Morning. Small film crews and survey offices keep asking us for an eight-rotor camera drone they can order from the catalogue, and I'd like you to design it. We'd build 150 a year. It carries their system camera: 0.8 kg with lens, 117 mm wide, 92 mm high and 90 mm deep, with a 1/4-20 tripod thread that takes 5 mm of screw. They want to aim it from 25° up to straight down and keep the horizon level while the drone banks 25°. With a 60° wide lens, no blade may show at any of those angles while the drone hovers level, and rotor buzz mustn't show either. They need a live picture on the ground and a remote shutter.

Ready to fly, it should weigh 5.2 kg with the camera and hover for ten minutes on about 700 W from one 14.8 V pack. For gusts I want total thrust of at least 1.7 times the weight. It travels assembled in a van, in a space 1.6 m wide, 1.3 m long and 0.5 m high. It has to take a level touchdown at 1 m/s, and a few drops of rain from above shouldn't end a flight. Crews change packs in a field, so no tools for that.

We're a sheet-metal and machine shop. We can't work carbon fibre, and a mould only makes sense for something we use by the thousand. One person assembles each machine at a bench with hand tools. Motors, radios, flight boards and the like can be bought in.

---

**Keeping the blades out of the picture**

The view decides the plan, so I start there. Eight rotors in a regular ring are compact. But with 331 mm between neighbours, the front blades pass about 470 mm ahead of the lens and 290 mm above it. That is some 30° up, and a camera aimed 25° up would look straight at them. So I open the ring at the front into a horseshoe. The front pair stand at x ±464 mm, which leaves 649 mm between their tip circles. From the lens, a front rotor's centre is 454 mm to the side and 372 mm ahead. Its nearest edge is therefore 37° off the axis, against the 30° that half the picture needs.

Propellers are 11 inch, 279 mm across. The closest neighbours keep 52 mm between tips; 12 inch blades would leave 26 mm on the same arms. Each bought 2814 outrunner gives 14 N at 17 A and drives its propeller directly.

Eight straight arms are the obvious structure. They would be about 35° apart, and with clamps 31 mm wide none could start nearer than 49 mm from where the tubes meet (15.5 / tan 17.5°). They would fill the hub where the motor leads must come up. I use four main tubes, each forking into two branches 75° apart. The hub then holds four roots and has a free well in the middle.

All tubes are 15.9 mm aluminium with a 0.9 mm wall. The worst place is the front tube at its outer hub clamp: two rotors, 28 N, at 482 mm make 13.5 N m. On a section modulus of 150 mm³ that is 90 MPa, a third of 6061-T6's yield. A 12.7 mm tube would also survive, but with half the stiffness. The lead slots in the main tubes face sideways, near the neutral axis, so they cost little strength.

Walls this thin don't take threads, so pairs of half clamps grip the tubes between laser-cut plates. One machine needs 82 halves in the forks, under the motors and at the compass. That is 12,300 a year and earns a mould: glass-filled nylon with 1° of draft, each half stopping 0.4 mm short of the tube's middle so that it squeezes. A peg in the last clamp at each tube end sets length and twist. At the hub the 16 halves are milled aluminium, so that steel bolts stay tight and the two 1.9 mm decks work as one beam. There a screw's tip does the peg's job.

**A gimbal that is also the legs**

Legs from the hub would have to reach 300 mm down and stand outside a swinging camera frame. Instead the frame that carries the camera stands on the ground itself. Each side frame is two 1.5 mm plates, 15 mm apart, with a milled block through the foot. Each block holds two splayed 7075 rods, 72 mm free, with silicone balls on their ends. With the camera straight down, the lens clears a flat floor by 16 mm.

The price is that about 4.2 kg of airframe then stands on top of the roll joint and would fall over. A spring-shot 6 mm bolt locks roll at 0°, bearing on the neck about 28 mm from the axis. At 500 N across the bolt it holds 14 N m, with the power off too. The coil pulls only 0.4 N, so the roll servo has to unload the bolt before it is drawn.

Roll: camera, cradle and frame come to about 1.75 kg, at most 107 mm below the axis. In a steady turn at 30° of bank the sideways pull is 0.58 g, which asks 1.75 × 9.81 × 0.107 × 0.58 = 1.1 N m. A servo straight on the shaft gives 0.75 N m continuously, which is too little. Through 18 and 72 teeth it gives 3 N m, and 6 N m at peak. The peak puts 175 N in the 9 mm belt, which may carry 180 N. The servo's full catalogue torque of 1.6 N m would make that 186 N, so the gimbal controller limits it to 1.5 N m. The shaft runs in two 688 bearings, one in each beam plate.

Tilt: camera and cradle weigh about 1.03 kg. Even 30 mm out of balance they need only 0.3 N m, and a mini servo through 14 and 56 teeth gives 1.2 N m. The camera slides fore and aft in a slot to balance tilt, and the tray slides sideways on two bars to balance roll. Two posts stop the cradle 5° beyond each end of its range.

The rotors' mean position is 87 mm behind the hub's axis, so battery and gimbal hang under the rear of the hub. They hang on four rubber mounts: the heavy things are then on the quiet side, with a steel tether as back-up. I expect the centre of mass still to lie about 29 mm ahead of the rotors' mean, so the front motors work harder.

**Power, leads and weather**

The pack is 14.8 V, 10 Ah. All motors at full thrust draw 8 × 17 = 136 A, within its own 150 A fuse. Eight speed controllers stand on one round board, over cooling windows. Motor leads run inside the tubes, with edging in every slot. The compass sits on a printed stalk on a rear branch, about 370 mm from the hub's axis, with aluminium bolts around it.

A vacuum-formed polycarbonate dome with 3° of draft covers the boards. Its crown is closed, and warm air leaves through four holes in the rear of the skirt. Whether they cool eight speed controllers must be measured in a full hover. The shutter lead passes through the hollow drive stub. The video lead has a slack loop, because the tilt flexes it.

**Putting it together**

The cradle comes first, then the side frames around its stubs, then the beam. The roll belt is looped on and tensioned while the beam is still open at the back. The battery deck goes on the neck. The hub is stacked on its bolts, and the finished arms slide in one at a time. After the boards, the airframe is screwed to the battery deck. Battery, camera and dome follow, and propellers last. A trial build has to show that one person can do this with hand tools.

To change a pack, the user turns the key off and takes it out, pulls the plug, opens two straps and slides the pack out to the left. That plug is also the only hard disconnect. It sits among the blades, so a key switch hangs under the front of the hub, where a hand comes in through the 649 mm between the front tip circles. While it is off, the flight board won't start the motors. The key comes out only then, so it is in the user's pocket while the pack is changed. Switching on brings a hand back under the hub, so the radio must arm the motors only once it is out. In the air the flight board ignores the switch, so that a bad contact can't end a flight.

**Against the brief**

- Mass, 5.2 kg: missed. My estimate is 5.98 kg with leads. Aluminium plates and tubes are most of the reason; carbon would save roughly 0.6 kg, still 0.2 kg short, but we can't work it.
- Hover on 700 W: missed. Lifting 58.7 N on these discs takes 415 W ideally, and about 860 W at 48% overall efficiency.
- Ten minutes: missed. Using 80% of 148 Wh at 860 W gives a little over eight. A 14 Ah pack would give 10.5 if the 48% holds, but at 6.4 kg and 950 W. It would also be some 60 mm longer, so the battery deck would have to grow to the left. Would you take that, or 6.0 kg, 860 W and eight minutes?
- Thrust: met flat out, 112 N / 58.7 N = 1.9. Trimmed for the 29 mm, the rearmost pair gives up about 8 N. That leaves 1.8, but under 1.7 with the 14 Ah pack, which would need weight moved back.
- Van space: met, 1,406 × 1,115 × 427 mm over the blade circles and dome.
- Aim: met in a level hover, 30° up to 90° down. In forward flight, nose-down pitch beyond 5° eats into the 25° up, and any nose-up pitch into straight down, so the tilt limits must widen for both, and the stop posts move with them.
- Level horizon: met, 30° of roll each way. The battery deck would touch the beam at 32°.
- Blades out of a 60° picture: met in a level hover. With the camera 30° up, the nearest blade is still about 33° to the side. Aimed up in a full bank, though, the raised front rotor does show in a top corner.
- Camera fit: met, 117 mm between hangers 169 mm apart, and 92 mm in 107 mm of headroom.
- Camera screw: met, 4.5 mm of thread enters.
- Pack change without tools: met.
- Moulds: met for the clamps; missed for the dome (150 a year) and the silicone balls (600). Would you pay for both, or take a cover folded from clear sheet and bought balls?
- Live picture and remote shutter: provided for by the transmitter and trigger lead; range to be tested.
- Touchdown at 1 m/s: missed as drawn. The energy is 3.0 J. Four rods spring back from 340 N each and store about 2.1 J, so the balls must take the rest. If they can't, the rods must grow to about 103 mm (72 × 3.0 / 2.1). A landing on one side's feet is worse: 95 N at 150 mm already reaches the lock's 14 N m. That would tip turning blades into the ground, so the lock must outlast two feet. Their round rods resist up to 1.7 × 340 N = 578 N each before they fold, which makes 2 × 578 N × 0.15 m = 173 N m, and the neck, the battery deck and stops at the rubber mounts must pass that on. The roll shaft is in doubt too: at 340 N a foot the airframe's share is nearly 1 kN, some 27 mm ahead of the beam's middle. That puts about 1.2 kN on the front bearing and 400 MPa in the hollow shaft, unless the rubber mounts soften it. The pack sits below those mounts, 303 stainless yields near 240 MPa and a 688 bears only about 0.7 kN, so the shaft and its bearings must be stronger.
- Rotor buzz and rain: both to be tested. The motors have no seals, and the video transmitter sits outside the dome.

**Next**

None of this is in the model below yet, and all of it holds up release:

1. Settle the feet, and redraw the roll joint, the lock and what carries their load up to the hub. Then drop the whole machine at 1 m/s, level and on one side's feet.
2. Agree the moulds and the pack with you, then time a hover on that pack.
3. Widen the tilt limits and move the stop posts to suit the pitch in flight.

design.py (build123d, millimetres) builds the pieces and their assembly, and ends with product, the parts list, where each made piece names the folder of its shop programs. Its other words: bodies: what moves as one, the first standing still; joins: how the copies of a body hold; joints: a tree, each at 0 in the pose drawn; after: joints that move first; couples: gears, screws, belts and cables; cables: drawn only; order: each copy with the way it comes from, and how far; show: about six seconds of the product at work; yearly: how many are made in a year; spec: the ratings, loads, sizes and flows of such a product; drives: what moves each axis; tools: tool points with their payload; balances: it walks, flies, swims or balances. Part 1 of 3:

FILE: design.py
"""Camera octocopter: four forked arms, eight rotors in a horseshoe, and a roll and tilt gimbal that is also the landing gear."""
import math
from collections import defaultdict

from build123d import *


PLATE, DECK_T, BATTERY_DECK_T = 1.52, 1.9, 2.66  # plates, the two arm decks, and the deck that carries the airframe on the neck
M3, M3_CLEAR, WASHER_T, SPACER_FLATS = 3, 3.2, 0.5, 5.5
M3_CUT, CUT_PLAY = 3.4, 0.2  # a screw hole in cut sheet, and the play of a spigot in it
WEB, WINDOW_R = 4, 3.5  # struts and corners of the cut-outs

# Arms
ARM_Z = 320  # tube centres above the floor
MEET_Y = -40  # where the four main tubes' lines meet
FRONT_ARM, FRONT_ANGLE, FRONT_CLAMPS = 323, -17.5, (20, 57)  # to the fork
REAR_ARM, REAR_ANGLE, REAR_CLAMPS = 305, 53, (50, 98)  # to the fork
BRANCH, BRANCH_ANGLE = 272, 37.5  # fork to motor, and to each side of the main tube
TUBE_D, TUBE_WALL, TUBE_END = 15.875, 0.9, 5  # a tube ends TUBE_END beyond its last clamp
FORK_MAIN_CLAMPS, FORK_BRANCH_CLAMPS, MOTOR_CLAMP = (-4, 67), (43, 74), 17
LEAD_SLOT, FORK_SLOT, MOTOR_SLOT = (22, 8.5), 12, 2  # ways for the motor leads, and their middles along the tubes
LINER_WALL, LINER_LAP, LINER_LIP = 0.6, 0.8, 0.5  # rubber edging round each of them
CLAMP_H, CLAMP_GAP, CLAMP_BOLT = 10.5, 0.4, 12  # each half stops CLAMP_GAP short of the tube's middle, so that it squeezes
CLAMP_W, CLAMP_RING_R, CLAMP_BOSS_D, CLAMP_RIB, DRAFT, PIN_DRAFT = 6, 11, 7, 1.6, 1, 0.6
ROOT_CLAMP = (31, 7.938)  # metal, so that the bolts stay tight and the two decks work as one beam
PLUG_L, PLUG_RIM, PLUG_HOLE, PLUG_BARB, BUSH_BORE = 3, 1, 2.5, 0.2, 13.2  # in the tubes' outer and inner ends
KEY_D, KEY_HOLE, KEY_H = 3, 3.1, 1.2  # a peg in the last clamp at each tube end, or at the hub a screw's tip, sets its length and twist
PLATE_Z, DECK_Z = CLAMP_H + PLATE, CLAMP_H + DECK_T  # outer faces of the plates and decks that lie on clamps
BOLT_EDGE = 4.5

# Rotors
MOTOR_D, MOTOR_H, MOTOR_BASE_H, MOTOR_SHAFT = 34, 33, 6, 4
MOTOR_HOLES = (19, 25)  # the usual M3 cross of a 2814 outrunner
MOTOR_PLATE, MOTOR_PLATE_WINDOW = (43, 34), (26, 22)
VOLTS, MOTOR_AMPS, THRUST = 14.8, 17, 14  # four cells; a motor at full thrust
MOTOR_LEAD, MOTOR_RELIEF = 10, 6  # the leads leave the base outboard of the shaft, whose end has room in the plate
LEAD_BUSH_BORE, LEAD_BUSH_D, LEAD_BUSH_RIM = 4.3, 5.4, (7, 0.6)
PROP_R, PROP_PITCH, PROP_SEAT, PROP_HUB_D, PROP_HUB_H, PROP_BORE = 139.5, 140, 38, 16, 9, 6  # 11 x 5.5 inch on an M6 stud
BLADE = [(5, 12, 7), (18, 15, 4.5), (35, 24, 3.2), (52, 27, 2.8), (75, 25, 2.3), (100, 19, 1.7), (120, 13, 1.3), (133, 8, 1), (PROP_R, 3, 0.6)]  # radius, chord, thickness
ROTORS = [(1, 0, -1, 12), (1, 0, 1, -65), (1, 1, -1, 67), (1, 1, 1, 58), (-1, 1, -1, 23), (-1, 1, 1, -91), (-1, 0, -1, 129), (-1, 0, 1, 170)]  # side, arm, branch, blade angle
LAMP, LAMP_AT, LAMP_SCREW = (48, 12, 14), (-9, 26), 18
PUCK_AT, PUCK_D, PUCK_H, STALK_D, STALK_H, STALK_FOOT = 105, 31, 7, 11, 10, (33, 12, 3.4)

# Hub
HUB_R, TAIL = 95, (58, 120)
WELL_W, WELL_Y, REAR_WINDOW = 27, (-54, 16), [(14, 24), (40, 60)]  # openings for the leads
LOWER_WINDOWS = [[(18, -16), (6, -50)], [(11, 22), (31, 60)]]  # for cooling air and lightness, right halves
UPPER_WINDOWS = [[(47, -34), (61, -34), (61, 16), (47, 2)], [(76, -30), (84, -30), (90, 0), (86, 22), (76, 22)], [(8, 70), (60, 62), (36, 82), (8, 89)]]  # on the right
GROMMET_BORE, GROMMET_HOLE, GROMMET_D, GROMMET_LIP = 6.35, 9.5, 12.7, 1.6
POSTS, POST_R, POST_H, POST_W, POST_BACK, POST_THREAD = 6, 86.5, 23.812, 6.35, 82.5, 6
RING_R, RING_T = (80, 91.5), 1.5
DOME_R, DOME_RISE, DOME_WALL, DOME_DRAFT, DOME_GAP = 94.5, 71, 1.1, 3, 0.5
DOME_VENT, DOME_VENT_ANGLES = 10, (70, 80, 100, 110)  # in the rear of the skirt, where no drip reaches a board; the speed controllers' warm air leaves here
RIB_R, RIB_PROUD, RIB_BEND, RIB_SWEEP = 7, 2, 45, 65
BOARD_T, BOARD_R, BOARD_SCREW_R, BOARD_LIFT = 1.6, 75, 69, 15  # distribution board
ESC, ESC_R, ESC_WINDOW, ESC_WINDOW_R = (38, 21), 55, (22, 13), 57
ESC_LAND_R, ESC_LAND_Y, ESC_LAND_HOLE = 37.5, 4, 2.4  # its two supply pins
HEADER, HEADER_HOLE, PIN_TAIL = 2.54, 1, 1.2  # it stands on pin headers, which are soldered from under the board
ESC_BUS, ESC_FEET = (41, 41 + HEADER), [(71, -8), (71, 8)]  # clock and data pins, and two that carry its outer end
MOTOR_PLUG, MOTOR_NOSE, MOTOR_PLUG_R, MOTOR_SOCKET_H = (6, 12, 6), (3.6, 9.6, 3.5), 79, 4  # beyond the board's rim, where a finger reaches it
STACK_R, STACK_BOARD, STACK_GAP, DAMPER_D, DAMPER_H = 45 / math.sqrt(2), 50, 8, 8, 15  # flight boards: M3 on a 45 mm square
SHIELD_BASE, SHIELD_FLAP, SHIELD_ANGLE, SHIELD_T, SHIELD_BEND_R, SHIELD_SLIT = 56, 18, 20, 0.46, 1, 1
BATTERY_PADS, BATTERY_HOLE, REGULATOR_SOCKET, BUS_SOCKET_R = [(0, 7), (0, -7)], 4.4, (6, 58), 56  # on the distribution board
LAMP_SOCKET_R, LAMP_SOCKET_APART = 64, 4.5  # two on each front diagonal
LEAD_HOLE_D, LEAD_HOLE_R, LEAD_HOLE_ANGLES = 8, 53, (135, -45)  # plugs pass through the board here
RECEIVER, RADIO_AT, WHISKER = (33, 47, 15), (70, -14), 26
REGULATOR, REGULATOR_Y = (43, 17, 8), 76
POWER_PLUG, POWER_AT, POWER_ANGLE = (10, 22, 21), (-72, -18), 60  # the plug pulls out sideways, so that its leads swing and don't buckle
POWER_EAR, POWER_SCREWS = (9, 2.5), [(9.5, -4.5), (9.5, -17.5)]  # the socket's flange
SWITCH_Y, SWITCH_SCREW, SWITCH_FLANGE, SWITCH_PAD_Y = -73, 11, (30, 14, POWER_EAR[1]), -50.5  # key switch under the open front, and its pads on the distribution board
SWITCH_BARREL, SWITCH_BACK, SWITCH_KEY = (12, 12), (7, 8, 5), (2, 10, 15)

# Battery deck
ISOLATORS, ISOLATOR_D, ISOLATOR_H, HANG_H = [(x, y) for y in (6, 110) for x in (-50, 50)], 12, 15, 30  # the bay is 92 wide and 39 high under the bolt heads
TRAY_DECK_Z = ARM_Z - DECK_Z - ISOLATOR_H - HANG_H - BATTERY_DECK_T
BATTERY_DECK, DECK_WINDOW, DECK_WINDOW_Y = [(77, -1), (77, 58), (91, 82), (91, 95), (56, 117)], (60, 18), 15
BATTERY, BATTERY_Y, BATTERY_TAIL = (158, 84, 31), 58, (8, 30, 24)  # the leads leave the tail along the pack's left end
PAD, PAD_Y, PAD_RAMP = (150, 9, 4), (32, 72.5), 30  # two runners under the whole pack keep it off the screw heads, with a ramp where it enters
STRAP_X, STRAP_W, STRAP_T = 63, 16, 1.2  # outboard of the posts, within a finger's reach of the pack's ends
BATTERY_STOP_D, BATTERY_STOP_H = 8, 20  # a nylon post that the pack slides up to
BATTERY_STOP = ((BATTERY[0] + BATTERY_STOP_D) / 2, 90)
TETHER_TOP, TETHER_EAR, FERRULE, HARNESS_AT = (84, 24), (86, 83), 6, (27, 109)

# Gimbal frame
GIMBAL_Y, ROLL_Z, TILT_Z, TILT_POSE = 78, 189, 82, 28
BEAM_HALF, BEAM_H, BEAM_CORNER, BEAM_GAP = 114, 46, 24, 40
EDGE_BREAK = 0.3  # on the rims and open holes of the beam plates, by which the gimbal is carried
BEAM_HOLES = [(104, 5, 9), (85, -6, 7), (85, -17, 6)]  # x, z from the roll axis, diameter
BEAM_SPACERS = [(-70, -18), (52, -18)]  # clear of the roll lock, and of the tilt servo's way out
TAB_W, TAB_Z, TAB_PLAY = 6, (-17, 13), 0.15  # the inner side plates are tabbed into the beam plates, which sets the legs square
SIDE_X, SIDE_GAP, SIDE_SPACER = 95, 15, (23, 128)
SIDE_EDGE = [(12, 22), (22, 12), (42, 12), (42, 25), (24, 44), (32, TILT_Z), (29, 131), (BEAM_GAP / 2, 162)]  # y, z
INNER_TOP, OUTER_TOP, VIDEO_Z = 210, 188, 122
CORNER_BLOCK, CORNER_SCREW, CORNER_Z = (SIDE_GAP, 7.938, 20.637), 6.5, ROLL_Z - BEAM_H / 2 + 11.5
FOOT_X, FOOT_Y, BALL_D, ROD_D, ROD_HOLE, ROD_SPLAY, ROD_DROOP = 150, 126, 16, 7.938, 8, 28, 5
FOOT_Z, FOOT_BLOCK_H, FOOT_WAIST, ROD_FREE, ROD_GRIP, BALL_GRIP = 15, 14, 44, 72, 17, 3
FOOT_HOLES, FOOT_BORES, FOOT_BORE_D = [(28, 18), (37, 18)], (6, 18), 9  # screws (y, z) and lightening holes, to each end of a block
BALL_HOLE = ROD_D - 0.5  # the silicone is stretched over the rod
NECK_W, NECK_T, NECK_SCREWS, NECK_WINDOW, NECK_THREAD = 32, 16, (10, 4), (18, 26, 34), 10  # depth
FLANGE_D, FLANGE_T, FLANGE_SCREW_R, FLANGE_PILOT = 50, 5, 20, (10, 1.5)
NECK_H = TRAY_DECK_Z - FLANGE_T - ROLL_Z
CONTROLLER, TRANSMITTER = (31, NECK_T, 40), (6, 22, 40)
LEAD_PLUG, LEAD_PLUG_DEPTH, SOCKET_PITCH = (8, 2.6, 10), 4, 3.5
FRONT_SOCKETS = [*((-9, 35 - k * SOCKET_PITCH, 0) for k in range(5)), *((3 + k * SOCKET_PITCH, 20, 90) for k in range(3))]  # x, z, turn
REAR_SOCKETS = [(-4.5, 35 - k * SOCKET_PITCH, 0) for k in range(2)]  # high up, where the plugs stay clear of the beam at full roll

# Gimbal drives
SHAFT_D, SHAFT_BORE, SHAFT_FLAT, SHOULDER_D = 8, 4, 0.5, 10
BEARING_D, BEARING_W, BEARING_PRESS = 16, 5, 0.01  # 688
HOUSING_D, HOUSING_T, HOUSING_SPIGOT, HOUSING_LIP, HOUSING_SCREW_R = 34, 4.5, 19, 13.5, 13.5
BELT_PITCH, BELT_BACK, BELT_CORD, BELT_TOOTH_D, BELT_ROOT_R = 3, 1.25, 0.38, 1.7, 0.25  # 3GT belt
GROOVE_D, GROOVE_SINK, GROOVE_TIP_R, RIM_CHAMFER = 1.8, 0.3, 0.3, 0.6  # 3GT groove: 1.2 deep, and 2.4 wide over its rounded tips
ROLL_STAGE = dict(pulley=72, pinion=18, belt=90, width=9)  # teeth, and the belt's width
TILT_STAGE = dict(pulley=56, pinion=14, belt=96, width=6)
PULLEY_W, PULLEY_HUB_D, PULLEY_HUB_W, PULLEY_NOSE, PULLEY_HOLE_R, PULLEY_HOLE_D = 7, 17, 5, 1.5, 16, 12
PULLEY_L = PULLEY_NOSE + PULLEY_HUB_W + PULLEY_W
ROLL_PULLEY_W, ROLL_WEB, ROLL_RECESS_D, ROLL_HOLES, ROLL_HOLE_R, ROLL_HOLE_D, PULLEY_SCREW_R, SLEEVE_L = 11, 4, 60, 8, 22, 11, 12.5, 10
PINION_SIDE, PINION_FLANGE, SPLINE_D, SPLINE_L = 1.5, 1.5, 6, 4
ROLL_SERVO = dict(body=(40, 20), below=26.5, above=10, ears=2.5, holes=[(x, y) for x in (-15, 35) for y in (-5, 5)])
TILT_SERVO = dict(body=(30, 14), below=24, above=7.5, ears=2, holes=[(-12, 0), (28, 0)])
SERVO_SLIDE = 1.5  # slots for tensioning the belts
ROLL_RANGE, TILT_RANGE = 30, (-30, 90)  # the controller's limits
STOP_D, STOP_L, STOP_R, STOP_BEYOND = 6, 12, 24, 5  # two posts catch the right hanger so many degrees beyond the tilt range
LOCK_R, LOCK_ARC, LOCK_GAP = 30, 38, 1  # the neck's sector, on which the roll lock's bolt rides until it finds its hole
LOCK_BODY, LOCK_FOOT, LOCK_SCREW_PITCH = (36, 16), (30, 34, 4.5), (20, 25)
BOLT_D, BOLT_PLAY, BOLT_STROKE, BOLT_LEAD_IN, BOLT_COLLAR = 6, 0.08, 6, 1, (9, 3)
POT_D, POT_H, POT_EAR, POT_ROTOR_D, POT_WALL = 18, 6, 2, 11, 0.6
BEARING_Y = BEAM_GAP / 2 - HOUSING_T  # inner faces of the roll bearings
NECK_Y = SLEEVE_L + ROLL_WEB - BEARING_Y + NECK_T / 2
ROLL_SHAFT = (-29, BEAM_GAP / 2 + PLATE)  # its two ends along y
STUB_FLANGE_D, STUB_FLANGE_T, STUB_SHOULDER, STUB_L, DRIVE_STUB_L, STUB_SCREW_R = 22, 3.5, 1, 19, 32, 7.5

# Cradle, measured from the tilt axis
HANGER_X = SIDE_X - HOUSING_T - STUB_SHOULDER - STUB_FLANGE_T - PLATE
HANGER_HEAD, HANGER_EDGE = 6, 6.5
BAR_D, BAR_Y, BAR_Z, BAR_THREAD = 7.938, 20, -54, 8
CAMERA_Z, CAMERA_PAD = -36, (52, 40, 2)  # the camera's base, and the rubber under it
TRAY_Z, TRAY_W, TRAY_Y = CAMERA_Z - CAMERA_PAD[2], 114, (-28, 53)
TRAY_BLOCK_X, TRAY_BLOCK_T, TRAY_BLOCK_BOSS, TRAY_BLOCK_FOOT, TRAY_SCREW_Y, TRAY_THREAD = 52, 8, 8, 5.5, 20, 5.5
LENS_X, LENS_Z, TRIPOD_D, TRIPOD_SLOT = 10, 2, 6.35, (6.5, 30)  # 1/4-20 UNC tripod screw
CAMERA_FACE = [(-55, CAMERA_Z), (60, CAMERA_Z), (58, 20), (51, 29), (34, 37), (24, 54), (-6, 54), (-17, 38), (-29, 41), (-57, 31)]
CAMERA_Y, LENS_D, LENS_TIP = (-16, 24), 60, -66
SENSOR, SENSOR_Y, SENSOR_SCREW, SENSOR_LIFT = (40, 20), 41, 16, 3

BOTTOM = (Align.CENTER, Align.CENTER, Align.MIN)
TOP = (Align.CENTER, Align.CENTER, Align.MAX)


def polar(radius, angle, across=0, origin=(0, 0)):
    """The point radius along a line at that angle, and across to its left."""
    c, s = math.cos(math.radians(angle)), math.sin(math.radians(angle))
    return (origin[0] + radius * c - across * s, origin[1] + radius * s + across * c)


def both_sides(points):
    """A closed outline from its right half."""
    return [*points, *((-x, y) for x, y in reversed(points) if x)]


def rounded(points, radius):
    """A polygon with all its corners rounded."""
    turning = sum(a[0] * b[1] - a[1] * b[0] for a, b in zip(points, [*points[1:], points[0]]))
    with BuildSketch() as outline:
        Polygon(*(points if turning > 0 else points[::-1]), align=None)
        fillet(outline.vertices(), radius)
    return outline.sketch


def cell(nodes):
    """The cut-out between struts that run from node to node."""
    with BuildSketch() as window:
        add(rounded(nodes, 0.01))
        offset(amount=-WEB / 2, kind=Kind.INTERSECTION)
        fillet(window.vertices(), WINDOW_R)
    return window.sketch


def half_section(points):
    """The half section (radius, z) of a round piece."""
    with BuildSketch(Plane.XZ) as section:
        Polygon(*points, align=None)
    return section.sketch


def hub_bolts():
    return [(side * x, y) for angle, clamps in ((FRONT_ANGLE, FRONT_CLAMPS), (REAR_ANGLE, REAR_CLAMPS)) for at in clamps
            for across in (-CLAMP_BOLT, CLAMP_BOLT) for x, y in [polar(at, angle, across, (0, MEET_Y))] for side in (1, -1)]


POST_ANGLES = [-90 + k * 360 / POSTS for k in range(POSTS)]
ESC_ANGLES = [-90 + (k + 0.5) * 360 / len(ROTORS) for k in range(len(ROTORS))]
SQUARE = (0, 90, 180, 270)
SKIRT_LEAN = math.tan(math.radians(DOME_DRAFT))
FLANGE_SCREWS = [polar(FLANGE_SCREW_R, a) for a in SQUARE]
PULLEY_SCREWS = [polar(PULLEY_SCREW_R, a + 45) for a in SQUARE]
NECK_HOLES = [(i * NECK_SCREWS[0], j * NECK_SCREWS[1]) for i in (-1, 1) for j in (-1, 1)]
STUB_SCREWS = [polar(STUB_SCREW_R, a) for a in (90, 210, 330)]
ESC_SUPPLY_PINS = [(ESC_LAND_R, k * ESC_LAND_Y) for k in (1, -1)]
ESC_HEADER_PINS = [*((r, 0) for r in ESC_BUS), *ESC_FEET]
# In a foot block's frame: each ball's centre with Z outward along its rod and Y downward, the rod's mouth, and its set screw on the rod's axis
BALLS = [Pos(FOOT_X - SIDE_X - PLATE, end * FOOT_Y, BALL_D / 2 - FOOT_Z) * Rot(0, 0, end * (90 - ROD_SPLAY) - 90) * Rot(-90 - ROD_DROOP, 0, 0) for end in (1, -1)]
ROD_MOUTHS = [ball * Pos(0, 0, -ROD_FREE) for ball in BALLS]
ROD_SCREWS = [mouth * Pos(0, 0, -ROD_GRIP / 2) * Rot(90, 0, 0) for mouth in ROD_MOUTHS]


def pitch_radius(teeth):
    return teeth * BELT_PITCH / 2 / math.pi


def tip_radius(teeth):
    return pitch_radius(teeth) - BELT_CORD


def belt_centres(stage):
    """Centre distance at which a stage's belt is taut."""
    big, small, length = pitch_radius(stage["pulley"]), pitch_radius(stage["pinion"]), stage["belt"] * BELT_PITCH
    centres = length / 3
    for _ in range(20):
        lean = math.asin((big - small) / centres)
        centres = (length - math.pi * (big + small) - 2 * lean * (big - small)) / 2 / math.cos(lean)
    return centres


def toothed(teeth):
    """The outline of a 3GT pulley, with a groove on +X."""
    with BuildSketch() as outline:
        Circle(tip_radius(teeth))
        with PolarLocations(tip_radius(teeth) - GROOVE_SINK, teeth):
            Circle(GROOVE_D / 2, mode=Mode.SUBTRACT)
        fillet(outline.vertices(), GROOVE_TIP_R)
    return outline.sketch


ROLL_CENTRES, TILT_CENTRES = belt_centres(ROLL_STAGE), belt_centres(TILT_STAGE)


# Arms

CLAMP_PIN = (M3_CLEAR / 2 + (CLAMP_H - CLAMP_GAP) * math.tan(math.radians(PIN_DRAFT)), M3_CLEAR / 2)  # radii of the drafted bolt holes


def make_half_clamp():
    """Half a tube clamp: a saddle between two bolt bosses. The tube lies along X."""
    height = CLAMP_H - CLAMP_GAP
    with BuildPart() as clamp:
        with BuildSketch(Plane.XY.offset(CLAMP_GAP)):
            Rectangle(CLAMP_W, 2 * CLAMP_BOLT)
        extrude(amount=height, taper=DRAFT)
        Cylinder(CLAMP_RING_R, 2 * CLAMP_W, rotation=(0, 90, 0), mode=Mode.INTERSECT)
        with BuildSketch(Plane.XY.offset(CLAMP_GAP)):
            Rectangle(CLAMP_RIB, 2 * CLAMP_BOLT)
        extrude(amount=height, taper=DRAFT)
        with Locations((0, -CLAMP_BOLT, CLAMP_GAP), (0, CLAMP_BOLT, CLAMP_GAP)):
            Cone(CLAMP_BOSS_D / 2, CLAMP_BOSS_D / 2 - height * math.tan(math.radians(DRAFT)), height, align=BOTTOM)
            Cone(*CLAMP_PIN, height, align=BOTTOM, mode=Mode.SUBTRACT)
        Cylinder(TUBE_D / 2, 2 * CLAMP_W, rotation=(0, 90, 0), mode=Mode.SUBTRACT)
        fillet(clamp.edges().filter_by(GeomType.CIRCLE, reverse=True).filter_by(GeomType.LINE, reverse=True).filter_by(lambda edge: edge.is_interior), CLAMP_RIB / 3)
    return clamp.part


def make_keyed_half_clamp():
    with BuildPart() as clamp:
        add(make_half_clamp())
        with Locations((0, 0, TUBE_D / 2 - KEY_H)):
            Cone(KEY_D / 2 - 0.05, KEY_D / 2, KEY_H + 0.3, align=BOTTOM)
    return clamp.part


def make_root_clamp():
    """Half a clamp between the arm decks; the tube lies along Z, and Y points to the deck. The thread in its back takes the key screw"""
    length, width = ROOT_CLAMP
    with BuildPart() as clamp:
        with BuildSketch():
            add(rounded(both_sides([(length / 2, CLAMP_GAP), (length / 2, CLAMP_H)]), 1))
            Circle(TUBE_D / 2, mode=Mode.SUBTRACT)
        extrude(amount=width / 2, both=True)
        with Locations(Plane.XZ):
            Hole(M3 / 2)
            with Locations((-CLAMP_BOLT, 0), (CLAMP_BOLT, 0)):
                Hole(M3_CLEAR / 2)
    return clamp.part


FRONT_TUBE = (FRONT_CLAMPS[0] - FRONT_ARM - TUBE_END, FORK_MAIN_CLAMPS[1] + TUBE_END)
REAR_TUBE = (REAR_CLAMPS[0] - REAR_ARM - TUBE_END, FORK_MAIN_CLAMPS[1] + TUBE_END)
BRANCH_TUBE = (FORK_BRANCH_CLAMPS[0] - BRANCH - TUBE_END, MOTOR_CLAMP + TUBE_END)


def key_holes(ends, main):
    """Planes on the tube's outside at its two key holes. A main tube is fitted with its slots sideways, so its underside is -Y."""
    under = Vector(0, -1, 0) if main else Vector(0, 0, -1)
    return [Plane(Vector(x, 0, 0) + under * TUBE_D / 2, z_dir=under) for x in (ends[0] + TUBE_END, ends[1] - TUBE_END)]


def arm_tube(ends, slot, main):
    """A tube along X with a slot for the leads in its upper wall; a main tube has one in both."""
    with BuildPart() as tube:
        with BuildSketch(Plane.YZ.offset(ends[0])):
            Circle(TUBE_D / 2)
            Circle(TUBE_D / 2 - TUBE_WALL, mode=Mode.SUBTRACT)
        extrude(amount=ends[1] - ends[0])
        with BuildSketch():
            with Locations((slot, 0)):
                SlotOverall(*LEAD_SLOT)
        extrude(amount=TUBE_D, both=main, mode=Mode.SUBTRACT)
        with Locations(*key_holes(ends, main)):
            Hole(KEY_HOLE / 2, 2 * TUBE_WALL)
    return tube.part


def make_front_tube():
    return arm_tube(FRONT_TUBE, FORK_SLOT, True)


def make_rear_tube():
    return arm_tube(REAR_TUBE, FORK_SLOT, True)


def make_branch_tube():
    return arm_tube(BRANCH_TUBE, MOTOR_SLOT, False)


def make_fork_plate():
    """One of the two trussed plates of a fork. The main tube lies along X."""
    apex, base = ((at, CLAMP_BOLT) for at in FORK_MAIN_CLAMPS)
    mid_out, mid_in, end_out, end_in = (polar(at, BRANCH_ANGLE, across) for at in FORK_BRANCH_CLAMPS for across in (CLAMP_BOLT, -CLAMP_BOLT))
    spine = (mid_out[0] - WEB, WEB / 2)
    flipped = lambda points: [(x, -y) for x, y in points]
    cells = [[mid_out, end_out, end_in, mid_in], [apex, mid_out, spine], [mid_out, mid_in, spine], [mid_in, end_in, base]]
    bolts = [apex, base, mid_out, mid_in, end_out, end_in]
    rim = [base, end_in, end_out, apex]
    with BuildPart() as plate:
        with BuildSketch():
            Polygon(*rim, *flipped(rim)[::-1], align=None)
            offset(amount=BOLT_EDGE)
            for nodes in cells:
                add([cell(nodes), cell(flipped(nodes))], mode=Mode.SUBTRACT)
            with Locations(*bolts, *flipped(bolts)):
                Circle(M3_CUT / 2, mode=Mode.SUBTRACT)
        extrude(amount=PLATE)
    return plate.part


def motor_seat(outline, more_holes=()):
    """A plate with four clamp bolts, slots for either motor hole spacing, and a way for the leads."""
    with BuildPart() as plate:
        with BuildSketch():
            add(outline)
            with GridLocations(2 * MOTOR_CLAMP, 2 * CLAMP_BOLT, 2, 2):
                Circle(M3_CUT / 2, mode=Mode.SUBTRACT)
            with PolarLocations(sum(MOTOR_HOLES) / 4, 4, 45):
                SlotCenterToCenter((MOTOR_HOLES[1] - MOTOR_HOLES[0]) / 2, M3_CUT, mode=Mode.SUBTRACT)
            Circle(MOTOR_RELIEF / 2, mode=Mode.SUBTRACT)
            with Locations((MOTOR_LEAD, 0)):
                Circle((LEAD_BUSH_D + CUT_PLAY) / 2, mode=Mode.SUBTRACT)
            for hole in more_holes:
                with Locations(hole):
                    Circle(M3_CUT / 2, mode=Mode.SUBTRACT)
        extrude(amount=PLATE)
    return plate.part


def make_motor_plate():
    x, y = (v / 2 for v in MOTOR_PLATE)
    return motor_seat(rounded(both_sides([(x, -y), (x, y)]), BOLT_EDGE))


def make_lower_motor_plate():
    """Ties a motor's two clamps together under the tube."""
    with BuildPart() as plate:
        with BuildSketch():
            RectangleRounded(*MOTOR_PLATE, BOLT_EDGE)
            RectangleRounded(*MOTOR_PLATE_WINDOW, WINDOW_R, mode=Mode.SUBTRACT)
            with GridLocations(2 * MOTOR_CLAMP, 2 * CLAMP_BOLT, 2, 2):
                Circle(M3_CUT / 2, mode=Mode.SUBTRACT)
        extrude(amount=PLATE)
    return plate.part


LAMP_HOLES = [(LAMP_AT[0] + k * LAMP_SCREW, LAMP_AT[1]) for k in (-1, 1)]


def make_lamp_motor_plate():
    """The motor plate of the four front rotors, with a wing for the position lamp."""
    x, y = (v / 2 for v in MOTOR_PLATE)
    x0, x1 = (LAMP_AT[0] + k * LAMP[0] / 2 for k in (-1, 1))
    y0, y1 = (LAMP_AT[1] + k * LAMP[1] / 2 for k in (-1, 1))
    return motor_seat(rounded([(-x, -y), (x, -y), (x, y), (x1, y1), (x0, y1), (x0, y0), (-x, y0)], WINDOW_R), LAMP_HOLES)


def make_puck_stalk():
    """Carries the compass puck on a tube clamp."""
    with BuildPart() as stalk:
        with BuildSketch():
            SlotOverall(*STALK_FOOT[:2], rotation=90)
            with Locations((0, -CLAMP_BOLT), (0, CLAMP_BOLT)):
                Circle(M3_CUT / 2, mode=Mode.SUBTRACT)
        extrude(amount=STALK_FOOT[2])
        revolve(half_section([(0, 0), (STALK_D / 2, 0), (STALK_D / 2, STALK_H - 3), (STALK_D / 2 + 2, STALK_H - 0.6), (STALK_D / 2 + 2, STALK_H), (0, STALK_H)]), Axis.Z)
    return stalk.part


# Hub

def make_upper_deck():
    with BuildPart() as deck:
        with BuildSketch():
            Circle(HUB_R)
            with Locations((0, sum(WELL_Y) / 2)):
                RectangleRounded(WELL_W, WELL_Y[1] - WELL_Y[0], 8, mode=Mode.SUBTRACT)
            add(rounded(both_sides(REAR_WINDOW), 5), mode=Mode.SUBTRACT)
            for window in UPPER_WINDOWS:
                add([rounded([(side * x, y) for x, y in window], WINDOW_R) for side in (1, -1)], mode=Mode.SUBTRACT)
            with Locations(*hub_bolts(), *(polar(POST_R, a) for a in POST_ANGLES), *(polar(BOARD_SCREW_R, a) for a in SQUARE)):
                Circle(M3_CUT / 2, mode=Mode.SUBTRACT)
        extrude(amount=DECK_T)
    return deck.part


KEY_SCREWS = [(side * x, y) for angle, clamps in ((FRONT_ANGLE, FRONT_CLAMPS), (REAR_ANGLE, REAR_CLAMPS)) for x, y in [polar(clamps[0], angle, origin=(0, MEET_Y))] for side in (1, -1)]


def make_lower_deck():
    """Round like the upper deck, with a tail over the battery for the rear isolators."""
    with BuildPart() as deck:
        with BuildSketch() as outline:
            Circle(HUB_R)
            Rectangle(2 * TAIL[0], TAIL[1], align=(Align.CENTER, Align.MIN))
            fillet(outline.vertices().filter_by(lambda v: v.Y > 1), 7)
            for window in LOWER_WINDOWS:
                add(rounded(both_sides(window), WINDOW_R), mode=Mode.SUBTRACT)
            with Locations((-HARNESS_AT[0] / 2, TAIL[1] - 20)):
                RectangleRounded(2 * HARNESS_AT[0], 24, 5, mode=Mode.SUBTRACT)
            with Locations(*hub_bolts(), *KEY_SCREWS, *ISOLATORS, TETHER_TOP, *(polar(x, POWER_ANGLE, y, POWER_AT) for x, y in POWER_SCREWS)):
                Circle(M3_CUT / 2, mode=Mode.SUBTRACT)
            with Locations((0, SWITCH_Y)):
                Circle((SWITCH_BARREL[0] + CUT_PLAY) / 2, mode=Mode.SUBTRACT)
            with Locations((-SWITCH_SCREW, SWITCH_Y), (SWITCH_SCREW, SWITCH_Y)):
                Circle(M3_CUT / 2, mode=Mode.SUBTRACT)
            with Locations(HARNESS_AT, *BATTERY_PADS):
                Circle(GROMMET_HOLE / 2, mode=Mode.SUBTRACT)
        extrude(amount=DECK_T)
    return deck.part


def make_top_ring():
    with BuildPart() as ring:
        with BuildSketch():
            Circle(RING_R[1])
            Circle(RING_R[0], mode=Mode.SUBTRACT)
            with Locations(*(polar(POST_R, a) for a in POST_ANGLES)):
                Circle(M3_CLEAR / 2, mode=Mode.SUBTRACT)
        extrude(amount=RING_T)
    return ring.part


POST_FACE = DOME_R - DOME_WALL - POST_R - 0.1  # the post's outer face leans with the dome's skirt
POST_SCREW = Pos(POST_FACE - SKIRT_LEAN * POST_H / 2, 0, POST_H / 2) * Rot(0, 90 - DOME_DRAFT, 0)


def make_ring_post():
    """Carries the top ring and holds the dome. X points outward."""
    with BuildPart() as post:
        with BuildSketch(Plane.XZ):
            Polygon((POST_BACK - POST_R, 0), (POST_FACE, 0), (POST_FACE - SKIRT_LEAN * POST_H, POST_H), (POST_BACK - POST_R, POST_H), align=None)
        extrude(amount=POST_W / 2, both=True)
        with Locations(Pos(0, 0, POST_H), Rot(180, 0, 0)):
            Hole(M3 / 2, POST_THREAD + 1.5)
        with Locations(POST_SCREW):
            Hole(M3 / 2)
    return post.part


def dome_form(inset, below=0):
    """The dome as a solid, inset from its outside: a drafted skirt, an elliptical crown and six ribs that run out in it."""
    foot = DOME_R - inset
    waist = foot - SKIRT_LEAN * POST_H
    spine = DOME_R + RIB_PROUD - RIB_R
    with BuildPart() as rib:
        with BuildLine(Plane.XZ) as path:
            rise = Line((spine + SKIRT_LEAN * RIB_R, -RIB_R), (spine - SKIRT_LEAN * POST_H, POST_H))
            JernArc(rise @ 1, rise % 1, RIB_BEND, RIB_SWEEP)
        with BuildSketch(Plane(path.line @ 0, x_dir=(0, 1, 0), z_dir=path.line % 0)):
            Circle(RIB_R - inset)
        sweep(path=path.line)
        split(bisect_by=Plane.XY.offset(-below))
    with BuildPart() as form:
        with BuildSketch(Plane.XZ):
            with BuildLine():
                Polyline((0, POST_H + DOME_RISE - inset), (0, -below), (foot + SKIRT_LEAN * below, -below), (waist, POST_H))
                EllipticalCenterArc((0, POST_H), waist, DOME_RISE - inset, start_angle=0, arc_size=90)
            make_face()
        revolve(axis=Axis.Z)
        with PolarLocations(0, POSTS, 30):
            add(rib.part)
    return form.part


DOME_SCREWS, DOME_VENTS = ([Rot(0, 0, a + 30) * Pos(POST_R, 0, 0) * POST_SCREW * Pos(0, 0, DOME_WALL + 0.1) for a in angles] for angles in (POST_ANGLES, DOME_VENT_ANGLES))


def make_dome():
    with BuildPart() as dome:
        add(dome_form(0, -DOME_GAP))
        add(dome_form(DOME_WALL), mode=Mode.SUBTRACT)
        with Locations(*DOME_SCREWS):
            Cylinder(1.7, 6 * DOME_WALL, mode=Mode.SUBTRACT)
        with Locations(*DOME_VENTS):
            Cylinder(DOME_VENT / 2, 6 * DOME_WALL, mode=Mode.SUBTRACT)
    return dome.part


def make_distribution_board():
    """Feeds the eight speed controllers, which stand over its cooling windows"""
    with BuildPart() as board:
        with BuildSketch():
            Circle(BOARD_R)
            with PolarLocations(ESC_WINDOW_R, len(ESC_ANGLES), ESC_ANGLES[0]):
                RectangleRounded(*ESC_WINDOW, 2, mode=Mode.SUBTRACT)
            with Locations(*(polar(LEAD_HOLE_R, a) for a in LEAD_HOLE_ANGLES)):
                Circle(LEAD_HOLE_D / 2, mode=Mode.SUBTRACT)
            for pins, hole in ((ESC_SUPPLY_PINS, ESC_LAND_HOLE), (ESC_HEADER_PINS, HEADER_HOLE)):
                with Locations(*(polar(r, a, across) for a in ESC_ANGLES for r, across in pins)):
                    Circle(hole / 2, mode=Mode.SUBTRACT)
            with Locations(*BATTERY_PADS):
                Circle(BATTERY_HOLE / 2, mode=Mode.SUBTRACT)
            with Locations((-HEADER / 2, SWITCH_PAD_Y), (HEADER / 2, SWITCH_PAD_Y)):
                Circle(HEADER_HOLE / 2, mode=Mode.SUBTRACT)
            with PolarLocations(BOARD_SCREW_R, 4):
                Circle(M3_CLEAR / 2, mode=Mode.SUBTRACT)
            with PolarLocations(STACK_R, 4):
                Circle(M3_CLEAR / 2, mode=Mode.SUBTRACT)
        extrude(amount=BOARD_T)
    return board.part


def make_satellite_shield():
    """A shallow tray under the satellite antenna that screens it from the boards below."""
    edge = SHIELD_BASE / 2
    root = edge - SHIELD_SLIT
    tip = root + SHIELD_FLAP * math.cos(math.radians(SHIELD_ANGLE))
    knee = Axis((edge, 0, SHIELD_T + SHIELD_BEND_R), (0, -1, 0))
    with BuildPart() as flap:
        with BuildSketch():
            Polygon((edge, -root), (edge + SHIELD_FLAP, -tip), (edge + SHIELD_FLAP, tip), (edge, root), align=None)
        extrude(amount=SHIELD_T)
    with BuildPart() as wing:
        with BuildSketch(Plane.YZ.offset(edge)):
            Rectangle(2 * root, SHIELD_T, align=(Align.CENTER, Align.MIN))
        revolve(axis=knee, revolution_arc=SHIELD_ANGLE)
        add(flap.part.rotate(knee, SHIELD_ANGLE))
    with BuildPart() as shield:
        with BuildSketch():
            Polygon(*(polar(edge, a, k * root) for a in SQUARE for k in (-1, 1)), align=None)
            with PolarLocations(STACK_R, 4, 45):
                Circle(M3_CLEAR / 2, mode=Mode.SUBTRACT)
        extrude(amount=SHIELD_T)
        with PolarLocations(0, 4):
            add(wing.part)
    return shield.part


STRAP_Y = (BATTERY[1] + STRAP_T) / 2


def make_battery_deck():
    """Hangs on the isolators; the battery lies on it and the gimbal's neck is screwed under it."""
    with BuildPart() as deck:
        with BuildSketch():
            add(rounded(both_sides(BATTERY_DECK), WINDOW_R))
            with Locations((0, DECK_WINDOW_Y)):
                RectangleRounded(*DECK_WINDOW, 7, mode=Mode.SUBTRACT)
            with Locations((0, BATTERY_Y)):
                with GridLocations(2 * STRAP_X, 2 * STRAP_Y + 2, 2, 2):
                    SlotCenterToCenter(STRAP_W, M3_CLEAR, mode=Mode.SUBTRACT)
            with Locations((0, GIMBAL_Y + NECK_Y)):
                Circle((FLANGE_PILOT[0] + CUT_PLAY) / 2, mode=Mode.SUBTRACT)
                with Locations(*FLANGE_SCREWS, *NECK_HOLES):
                    Circle(M3_CUT / 2, mode=Mode.SUBTRACT)
            with Locations(*ISOLATORS, TETHER_EAR, BATTERY_STOP):
                Circle(M3_CUT / 2, mode=Mode.SUBTRACT)
            with Locations(HARNESS_AT):
                Circle(GROMMET_HOLE / 2, mode=Mode.SUBTRACT)
        extrude(amount=BATTERY_DECK_T)
    return deck.part


def make_battery_pad():
    """A rubber runner; the pack comes up the ramp at its -X end."""
    length, width, height = PAD
    with BuildPart() as pad:
        with BuildSketch(Plane.XZ):
            Polygon((-length / 2, 0), (length / 2, 0), (length / 2, height), (height / math.tan(math.radians(PAD_RAMP)) - length / 2, height), align=None)
        extrude(amount=width / 2, both=True)
    return pad.part


# Gimbal

def make_neck_flange():
    r, pilot, rise = FLANGE_D / 2, FLANGE_PILOT[0] / 2, FLANGE_T + FLANGE_PILOT[1]
    with BuildPart() as flange:
        revolve(half_section([(0, 0), (r - 1, 0), (r, 1), (r, FLANGE_T), (pilot, FLANGE_T), (pilot, rise - 0.4), (pilot - 0.4, rise), (0, rise)]), Axis.Z)
        with Locations(*FLANGE_SCREWS):
            Hole(M3 / 2)
        with Locations(*NECK_HOLES):
            Hole(M3_CLEAR / 2)
    return flange.part


LOCK_Y = BEAM_GAP / 2 - LOCK_FOOT[2] - LOCK_BODY[1] / 2  # the bolt's axis, behind the beam's middle
LOCK_X = -LOCK_R - LOCK_GAP  # the face that the bolt comes out of
LOCK_HOLES = [(i * LOCK_SCREW_PITCH[0] / 2 - LOCK_FOOT[0] / 2, j * LOCK_SCREW_PITCH[1] / 2) for i in (-1, 1) for j in (-1, 1)]
BOLT_MOUTH = Plane((-LOCK_R, 0, NECK_Y + NECK_T / 2 - LOCK_Y), z_dir=(-1, 0, 0))
BOLT_DEPTH = BOLT_STROKE + 0.5
NECK_SET_SCREW = Plane((NECK_W / 2, 0, NECK_T / 2), z_dir=(1, 0, 0))


def make_neck():
    """The roll axis is Z; Y points up to the flange, and the lock's sector to -X."""
    reach = LOCK_R * math.sin(math.radians(LOCK_ARC))
    with BuildPart() as neck:
        with BuildSketch() as outline:
            Circle(LOCK_R)
            Polygon((0, -NECK_W / 2), (0, reach), (-LOCK_R - 1, reach), (-LOCK_R - 1, -reach), (-NECK_W / 2, -reach), align=None, mode=Mode.INTERSECT)
            Circle(NECK_W / 2)
            Rectangle(NECK_W, NECK_H, align=(Align.CENTER, Align.MIN))
            fillet(outline.vertices().filter_by(lambda v: abs(v.X + NECK_W / 2) < 0.01 and abs(v.Y - reach) < 0.01), 5.5)
            with Locations((0, NECK_WINDOW[2])):
                RectangleRounded(*NECK_WINDOW[:2], 5, mode=Mode.SUBTRACT)
        extrude(amount=NECK_T)
        Hole(SHAFT_D / 2 + 0.01)
        with Locations(*PULLEY_SCREWS):
            Hole(M3 / 2)
        with Locations(Plane((0, NECK_H, NECK_T / 2), x_dir=(1, 0, 0), z_dir=(0, 1, 0))):
            with Locations(*NECK_HOLES):
                Hole(M3 / 2, NECK_THREAD + 1.5)
        with Locations(NECK_SET_SCREW):
            Hole(M3 / 2, NECK_W / 2)
        with Locations(BOLT_MOUTH):
            CounterSinkHole(BOLT_D / 2, BOLT_D / 2 + BOLT_LEAD_IN / 2, BOLT_DEPTH, 90)
    return neck.part


def bearing_opening():
    """The hole for a bearing housing's spigot, with its four screws."""
    with BuildSketch() as opening:
        Circle((HOUSING_SPIGOT + CUT_PLAY) / 2)
        with PolarLocations(HOUSING_SCREW_R, 4):
            Circle(M3_CUT / 2)
    return opening.sketch


def servo_opening(servo):
    """Window and screw slots in which a servo slides along X. Its output is at the origin."""
    length, width = servo["body"]
    with BuildSketch() as opening:
        with Locations(((length - width) / 2, 0)):
            RectangleRounded(length + SERVO_SLIDE + 0.5, width + 0.6, 2)
        with Locations(*servo["holes"]):
            SlotCenterToCenter(SERVO_SLIDE, M3_CUT)
    return opening.sketch


CORNER_X = SIDE_X + PLATE + SIDE_GAP / 2
CORNER_Y = (BEAM_GAP - CORNER_BLOCK[1]) / 2
BEAM_SCREWS = both_sides([(CORNER_X, CORNER_Z - ROLL_Z + k * CORNER_SCREW) for k in (-1, 1)])
SIDE_SCREWS = both_sides([(CORNER_Y, CORNER_Z), SIDE_SPACER, *FOOT_HOLES])


def beam_plate(servo):
    """The roll axis is at the origin."""
    with BuildPart() as plate:
        with BuildSketch() as outline:
            Rectangle(2 * BEAM_HALF, BEAM_H)
            fillet(outline.vertices().group_by(Axis.Y)[-1], BEAM_CORNER)
            fillet(outline.vertices().group_by(Axis.Y)[0], 2)
            for x, z, d in BEAM_HOLES:
                with Locations(*([(x, z), (-x, z)] if z > 0 else [(x, z)])):
                    Circle(d / 2, mode=Mode.SUBTRACT)
        extrude(amount=PLATE)
        chamfer(plate.faces().filter_by(Axis.Z).edges(), EDGE_BREAK)
        with BuildSketch():
            add(bearing_opening())
            with Locations(*BEAM_SCREWS, *BEAM_SPACERS):
                Circle(M3_CUT / 2)
            with Locations(*both_sides([(SIDE_X + PLATE / 2, z) for z in TAB_Z])):
                Rectangle(PLATE + TAB_PLAY, TAB_W + TAB_PLAY)
            if servo:
                add(Pos(-ROLL_CENTRES, 0) * servo_opening(ROLL_SERVO))
            else:
                with Locations(*((LOCK_X + x, z) for x, z in LOCK_HOLES)):
                    Circle(M3_CUT / 2)
        extrude(amount=PLATE, mode=Mode.SUBTRACT)
    return plate.part


def make_front_beam_plate():
    return beam_plate(True)


def make_rear_beam_plate():
    return beam_plate(False)


def side_outline(top):
    """A side frame's plate, from the foot blocks up into the beam, with its screw holes. Y is the height."""
    with BuildSketch() as outline:
        add(rounded(both_sides([*SIDE_EDGE, (BEAM_GAP / 2, top)]), WINDOW_R))
        add(rounded(both_sides([(17, 30), (12, 44), (17, 62)]), WINDOW_R), mode=Mode.SUBTRACT)
        with Locations(*SIDE_SCREWS):
            Circle(M3_CUT / 2, mode=Mode.SUBTRACT)
    return outline.sketch


def stop_places():
    """Where the two posts touch the hanger's straight edges, round the tilt axis."""
    normal = math.atan2(BAR_Y - HANGER_HEAD, -BAR_Z)
    touch = math.degrees(normal - math.acos((HANGER_HEAD * math.cos(normal) + HANGER_EDGE + STOP_D / 2) / STOP_R))
    return [polar(STOP_R, angle, origin=(0, TILT_Z)) for angle in (180 - touch + TILT_RANGE[0] - STOP_BEYOND, touch + TILT_RANGE[1] + STOP_BEYOND)]


def make_inner_side_plate():
    with BuildPart() as plate:
        with BuildSketch():
            add(side_outline(INNER_TOP))
            with Locations(*((0, ROLL_Z + z) for z in TAB_Z)):
                RectangleRounded(BEAM_GAP + 2 * PLATE, TAB_W, 0.5)
            with Locations(*stop_places()):
                Circle(M3_CUT / 2, mode=Mode.SUBTRACT)
            add(Pos(0, TILT_Z) * bearing_opening(), mode=Mode.SUBTRACT)
            add(Pos(0, TILT_Z + TILT_CENTRES) * Rot(0, 0, 90) * servo_opening(TILT_SERVO), mode=Mode.SUBTRACT)
            add(rounded(both_sides([(18, 107), (10, 152)]), 5), mode=Mode.SUBTRACT)
        extrude(amount=PLATE)
    return plate.part


def make_outer_side_plate():
    with BuildPart() as plate:
        with BuildSketch():
            add(side_outline(OUTER_TOP))
            add(Pos(0, TILT_Z) * bearing_opening(), mode=Mode.SUBTRACT)
            with Locations((0, VIDEO_Z), (0, 154), (0, TILT_Z + TILT_CENTRES)):
                Circle(6, mode=Mode.SUBTRACT)
        extrude(amount=PLATE)
    return plate.part


def make_corner_block():
    """Ties a side frame's two plates to a beam plate."""
    with BuildPart() as block:
        Box(*CORNER_BLOCK)
        with Locations(Plane.YZ):
            Hole(M3 / 2)
        with Locations(Plane.XZ):
            with Locations((0, -CORNER_SCREW), (0, CORNER_SCREW)):
                Hole(M3 / 2)
    return block.part


FOOT_SCREWS = [Plane((0, y, z - FOOT_Z), z_dir=(-1, 0, 0)) for y, z in both_sides(FOOT_HOLES)]
FOOT_LIGHTENING = [(SIDE_GAP / 2, k * y) for y in FOOT_BORES for k in (-1, 1)]


def make_foot_block():
    """Runs through between a side frame's plates and holds both its splayed rods, so that their moments meet in one piece."""
    heading, mouth = 90 - ROD_SPLAY, tuple(ROD_MOUTHS[0].position)[:2]
    half = [(SIDE_GAP, FOOT_WAIST), polar(0, heading, -7, mouth), polar(0, heading, 14, mouth), (0, mouth[1] - 2)]
    with BuildPart() as block:
        with BuildSketch():
            add(rounded([*half, *((x, -y) for x, y in reversed(half))], 5.5))
            with Locations(*FOOT_LIGHTENING):
                Circle(FOOT_BORE_D / 2, mode=Mode.SUBTRACT)
        extrude(amount=FOOT_BLOCK_H / 2, both=True)
        with Locations(*(mouth * Pos(0, 0, 1) for mouth in ROD_MOUTHS)):
            Hole(ROD_HOLE / 2, ROD_GRIP + 1)
        with Locations(*ROD_SCREWS):
            Cylinder(M3 / 2, FOOT_BLOCK_H, align=BOTTOM, mode=Mode.SUBTRACT)
        with Locations(*FOOT_SCREWS):
            Hole(M3 / 2)
    return block.part


ROD_L = ROD_GRIP + ROD_FREE + BALL_GRIP


def make_foot_rod():
    with BuildPart() as rod:
        Cylinder(ROD_D / 2, ROD_L, align=BOTTOM)
    return rod.part


def make_foot_ball():
    """Pushed onto the rod's end."""
    with BuildPart() as ball:
        Sphere(BALL_D / 2)
        split(bisect_by=Plane.XY.offset(1 - BALL_D / 2))
        with Locations((0, 0, BALL_GRIP)):
            Cylinder(BALL_HOLE / 2, BALL_D, align=TOP, mode=Mode.SUBTRACT)
    return ball.part


def make_bearing_housing():
    """The bearing goes in from z = 0; the spigot locates the housing in its plate."""
    r, spigot, bore, lip, end = HOUSING_D / 2, HOUSING_SPIGOT / 2, (BEARING_D - BEARING_PRESS) / 2, HOUSING_LIP / 2, HOUSING_T + PLATE
    with BuildPart() as housing:
        revolve(half_section([(bore + 0.3, 0), (r - 0.4, 0), (r, 0.4), (r, HOUSING_T), (spigot, HOUSING_T), (spigot, end - 0.4), (spigot - 0.4, end),
                              (lip, end), (lip, BEARING_W), (bore, BEARING_W), (bore, 0.3)]), Axis.Z)
        with PolarLocations(HOUSING_SCREW_R, 4):
            Hole(M3 / 2)
    return housing.part


SET_SCREW_Z = PULLEY_NOSE + PULLEY_HUB_W / 2


def make_large_pulley():
    """The tilt drive's 56 teeth, 3GT. Its nose bears on a bearing's inner ring; the set screw lies along +X, and the belt goes on over the chamfer."""
    bore, nose, hub, rim, tip = SHAFT_D / 2 + 0.01, SHOULDER_D / 2, PULLEY_HUB_D / 2, PULLEY_NOSE + PULLEY_HUB_W, tip_radius(TILT_STAGE["pulley"])
    with BuildPart() as pulley:
        extrude(toothed(TILT_STAGE["pulley"]), amount=PULLEY_L)
        revolve(half_section([(bore + 0.3, 0), (nose, 0), (nose, PULLEY_NOSE), (hub, PULLEY_NOSE), (hub, rim), (tip + 1, rim), (tip + 1, PULLEY_L - RIM_CHAMFER - 1),
                              (tip - RIM_CHAMFER, PULLEY_L), (bore, PULLEY_L), (bore, 0.3)]), Axis.Z, mode=Mode.INTERSECT)
        with PolarLocations(PULLEY_HOLE_R, 4, 45):
            Hole(PULLEY_HOLE_D / 2)
        with Locations((0, 0, SET_SCREW_Z)):
            Cylinder(M3 / 2, PULLEY_HUB_D, rotation=(0, 90, 0), align=BOTTOM, mode=Mode.SUBTRACT)
    return pulley.part

def make_roll_pulley():
    """72 teeth, 3GT: a cup whose web is screwed to the neck. The belt goes on over the chamfer on that side."""
    bore, recess, floor, tip = SHAFT_D / 2 + 0.01, ROLL_RECESS_D / 2, ROLL_PULLEY_W - ROLL_WEB, tip_radius(ROLL_STAGE["pulley"])
    with BuildPart() as pulley:
        extrude(toothed(ROLL_STAGE["pulley"]), amount=ROLL_PULLEY_W)
        revolve(half_section([(recess, 0), (tip + 1, 0), (tip + 1, ROLL_PULLEY_W - RIM_CHAMFER - 1), (tip - RIM_CHAMFER, ROLL_PULLEY_W), (bore, ROLL_PULLEY_W),
                              (bore, floor), (recess, floor)]), Axis.Z, mode=Mode.INTERSECT)
        with PolarLocations(ROLL_HOLE_R, ROLL_HOLES):
            Hole(ROLL_HOLE_D / 2)
        with Locations(*PULLEY_SCREWS):
            Hole(M3_CLEAR / 2)
    return pulley.part


ROLL_SHOULDER = (NECK_Y + NECK_T / 2, BEARING_Y)
ROLL_FLATS = [(ROLL_SHAFT[0], -BEAM_GAP / 2 - PLATE + 0.5), (NECK_Y - 3, NECK_Y + 3)]  # potentiometer, set screw
STUB_SEAT = STUB_FLANGE_T + STUB_SHOULDER
STUB_FLAT, DRIVE_FLAT = ((STUB_SEAT + BEARING_W + 0.5, end) for end in (STUB_L, STUB_SEAT + BEARING_W + SET_SCREW_Z + 3))


def make_roll_shaft():
    r, bore, (front, rear), (near, far) = SHAFT_D / 2, SHAFT_BORE / 2, ROLL_SHAFT, ROLL_SHOULDER
    with BuildPart() as shaft:
        revolve(half_section([(bore, front), (r - 0.4, front), (r, front + 0.4), (r, near), (SHOULDER_D / 2, near), (SHOULDER_D / 2, far), (r, far),
                              (r, rear - 0.4), (r - 0.4, rear), (bore, rear)]), Axis.Z)
        for start, end in ROLL_FLATS:
            with Locations((SHAFT_D - SHAFT_FLAT, 0, start)):
                Box(SHAFT_D, SHAFT_D, end - start, align=BOTTOM, mode=Mode.SUBTRACT)
    return shaft.part


def stub(length, flat):
    """Screwed to a hanger, and hollow for a lead."""
    r, bore, flange, shoulder = SHAFT_D / 2, SHAFT_BORE / 2, STUB_FLANGE_D / 2, SHOULDER_D / 2
    with BuildPart() as shaft:
        revolve(half_section([(bore, -PLATE), (r - 0.4, -PLATE), (r, 0.4 - PLATE), (r, 0), (flange, 0), (flange, STUB_FLANGE_T), (shoulder, STUB_FLANGE_T),
                              (shoulder, STUB_SEAT), (r, STUB_SEAT), (r, length - 0.4), (r - 0.4, length), (bore, length)]), Axis.Z)
        with Locations(*STUB_SCREWS):
            Hole(M3 / 2)
        with Locations((SHAFT_D - SHAFT_FLAT, 0, flat[0])):
            Box(SHAFT_D, SHAFT_D, flat[1] - flat[0], align=BOTTOM, mode=Mode.SUBTRACT)
    return shaft.part


def make_tilt_stub():
    """On the left; its flat turns the potentiometer."""
    return stub(STUB_L, STUB_FLAT)


def make_drive_stub():
    """On the right; it carries the pulley between two bearings."""
    return stub(DRIVE_STUB_L, DRIVE_FLAT)


def make_hanger():
    """The tilt axis is at the origin."""
    feet = [(-BAR_Y, BAR_Z), (BAR_Y, BAR_Z)]
    with BuildPart() as hanger:
        with BuildSketch():
            Polygon(*both_sides([feet[1], (HANGER_HEAD, 0), (0, HANGER_HEAD)]), align=None)
            offset(amount=HANGER_EDGE)
            add(rounded([(-16, BAR_Z + 3), (16, BAR_Z + 3), (0, -4)], 5), mode=Mode.SUBTRACT)
            Circle((SHAFT_D + CUT_PLAY) / 2, mode=Mode.SUBTRACT)
            with Locations(*feet, *STUB_SCREWS):
                Circle(M3_CUT / 2, mode=Mode.SUBTRACT)
        extrude(amount=PLATE)
    return hanger.part


def make_cross_bar():
    with BuildPart() as bar:
        Cylinder(BAR_D / 2, 2 * HANGER_X)
        with Locations(Pos(0, 0, HANGER_X), Pos(0, 0, -HANGER_X) * Rot(180, 0, 0)):
            Hole(M3 / 2, BAR_THREAD + 1.5)
    return bar.part


TRAY_BLOCK_H = TRAY_Z - PLATE - BAR_Z


def make_tray_block():
    """Slides on the two cross bars to balance the camera, and is locked by a set screw in each end."""
    half, foot = BAR_Y + TRAY_BLOCK_BOSS, -TRAY_BLOCK_FOOT
    with BuildPart() as block:
        with BuildSketch():
            add(rounded(both_sides([(BAR_Y - TRAY_BLOCK_BOSS - 2, TRAY_BLOCK_H - 5), (BAR_Y - TRAY_BLOCK_FOOT - 1, foot), (half, foot), (half, TRAY_BLOCK_H)]), WINDOW_R))
            with Locations((-BAR_Y, 0), (BAR_Y, 0)):
                Circle(4, mode=Mode.SUBTRACT)
        extrude(amount=TRAY_BLOCK_T / 2, both=True)
        with Locations(*(Plane((k * TRAY_SCREW_Y, TRAY_BLOCK_H, 0), z_dir=(0, 1, 0)) for k in (-1, 1))):
            Hole(M3 / 2, TRAY_THREAD + 1.5)
        with Locations(*(Plane((k * half, 0, 0), z_dir=(k, 0, 0)) for k in (-1, 1))):
            Hole(M3 / 2, TRAY_BLOCK_BOSS)
    return block.part


TRAY_SCREWS = [(i * TRAY_BLOCK_X, j * TRAY_SCREW_Y) for i in (-1, 1) for j in (-1, 1)]
SENSOR_SCREWS = [(k * SENSOR_SCREW, SENSOR_Y) for k in (-1, 1)]


def make_camera_tray():
    with BuildPart() as tray:
        with BuildSketch():
            add(rounded(both_sides([(TRAY_W / 2, TRAY_Y[0]), (TRAY_W / 2, -TRAY_Y[0]), (SENSOR[0] / 2 + 2, TRAY_Y[1])]), WINDOW_R))
            with Locations((LENS_X, 0)):
                SlotOverall(TRIPOD_SLOT[1], TRIPOD_SLOT[0], rotation=90, mode=Mode.SUBTRACT)
            with Locations((-32, 0)):
                RectangleRounded(22, 26, 5, mode=Mode.SUBTRACT)
            with Locations(*TRAY_SCREWS, *SENSOR_SCREWS):
                Circle(M3_CUT / 2, mode=Mode.SUBTRACT)
        extrude(amount=PLATE)
    return tray.part


def make_camera_pad():
    """Keeps the camera from turning on its screw, and lifts it clear of the tray's screw heads."""
    with BuildPart() as pad:
        with BuildSketch():
            RectangleRounded(*CAMERA_PAD[:2], WINDOW_R)
            SlotOverall(TRIPOD_SLOT[1], TRIPOD_SLOT[0], rotation=90, mode=Mode.SUBTRACT)
        extrude(amount=CAMERA_PAD[2])
    return pad.part


def make_sensor_board():
    """Gyro and accelerometer for the gimbal controller, behind the camera"""
    with BuildPart() as board:
        with BuildSketch():
            RectangleRounded(*SENSOR, 2)
            with Locations((-SENSOR_SCREW, 0), (SENSOR_SCREW, 0)):
                Circle(M3_CLEAR / 2, mode=Mode.SUBTRACT)
        extrude(amount=BOARD_T)
    return board.part


# Bought units

STATOR_R, STATOR_Z, MOTOR_TUBE_R, MOTOR_BEARING = 14, (11, 25), 5.5, (9, 4)  # 2814 stator, 684 bearings
MOTOR_BEARING_Z = (2, 22)
MOTOR_SCREWS = [polar(MOTOR_HOLES[k % 2] / 2, 45 + 90 * k) for k in range(4)]
STUD_TOP = PROP_SEAT + PROP_HUB_H + 10


def make_motor_base():
    """The outrunner's foot and bearing tube."""
    seat, low, high = MOTOR_BEARING[0] / 2, MOTOR_BEARING_Z[0] + MOTOR_BEARING[1], MOTOR_BEARING_Z[1]
    with BuildPart() as base:
        revolve(half_section([(seat, 0), (MOTOR_D / 2 - 2, 0), (MOTOR_D / 2, 2), (MOTOR_D / 2, MOTOR_BASE_H), (MOTOR_TUBE_R, MOTOR_BASE_H), (MOTOR_TUBE_R, high + MOTOR_BEARING[1]),
                              (seat, high + MOTOR_BEARING[1]), (seat, high), (seat - 0.6, high), (seat - 0.6, low), (seat, low)]), Axis.Z)
        with Locations(*MOTOR_SCREWS):
            Hole(M3 / 2)
        with PolarLocations(MOTOR_LEAD, 4):
            Hole(2.5)
    return base.part


def make_motor_stator():
    """Twelve wound teeth."""
    low, high = STATOR_Z
    with BuildPart() as stator:
        with BuildSketch(Plane.XY.offset(low)):
            Circle(STATOR_R)
            with PolarLocations(STATOR_R - 2.5, 12, 15):
                Rectangle(7, 1.4, mode=Mode.SUBTRACT)
            Circle(MOTOR_TUBE_R, mode=Mode.SUBTRACT)
        extrude(amount=high - low)
        with BuildSketch(Plane.XY.offset(low - 2.5)):
            with PolarLocations(STATOR_R - 3.5, 12):
                Rectangle(4.6, 3.2)
        extrude(amount=high - low + 5)
    return stator.part


def make_motor_bearing():
    with BuildPart() as bearing:
        Cylinder(MOTOR_BEARING[0] / 2, MOTOR_BEARING[1], align=BOTTOM)
        Hole(MOTOR_SHAFT / 2 + 0.02)
    return bearing.part
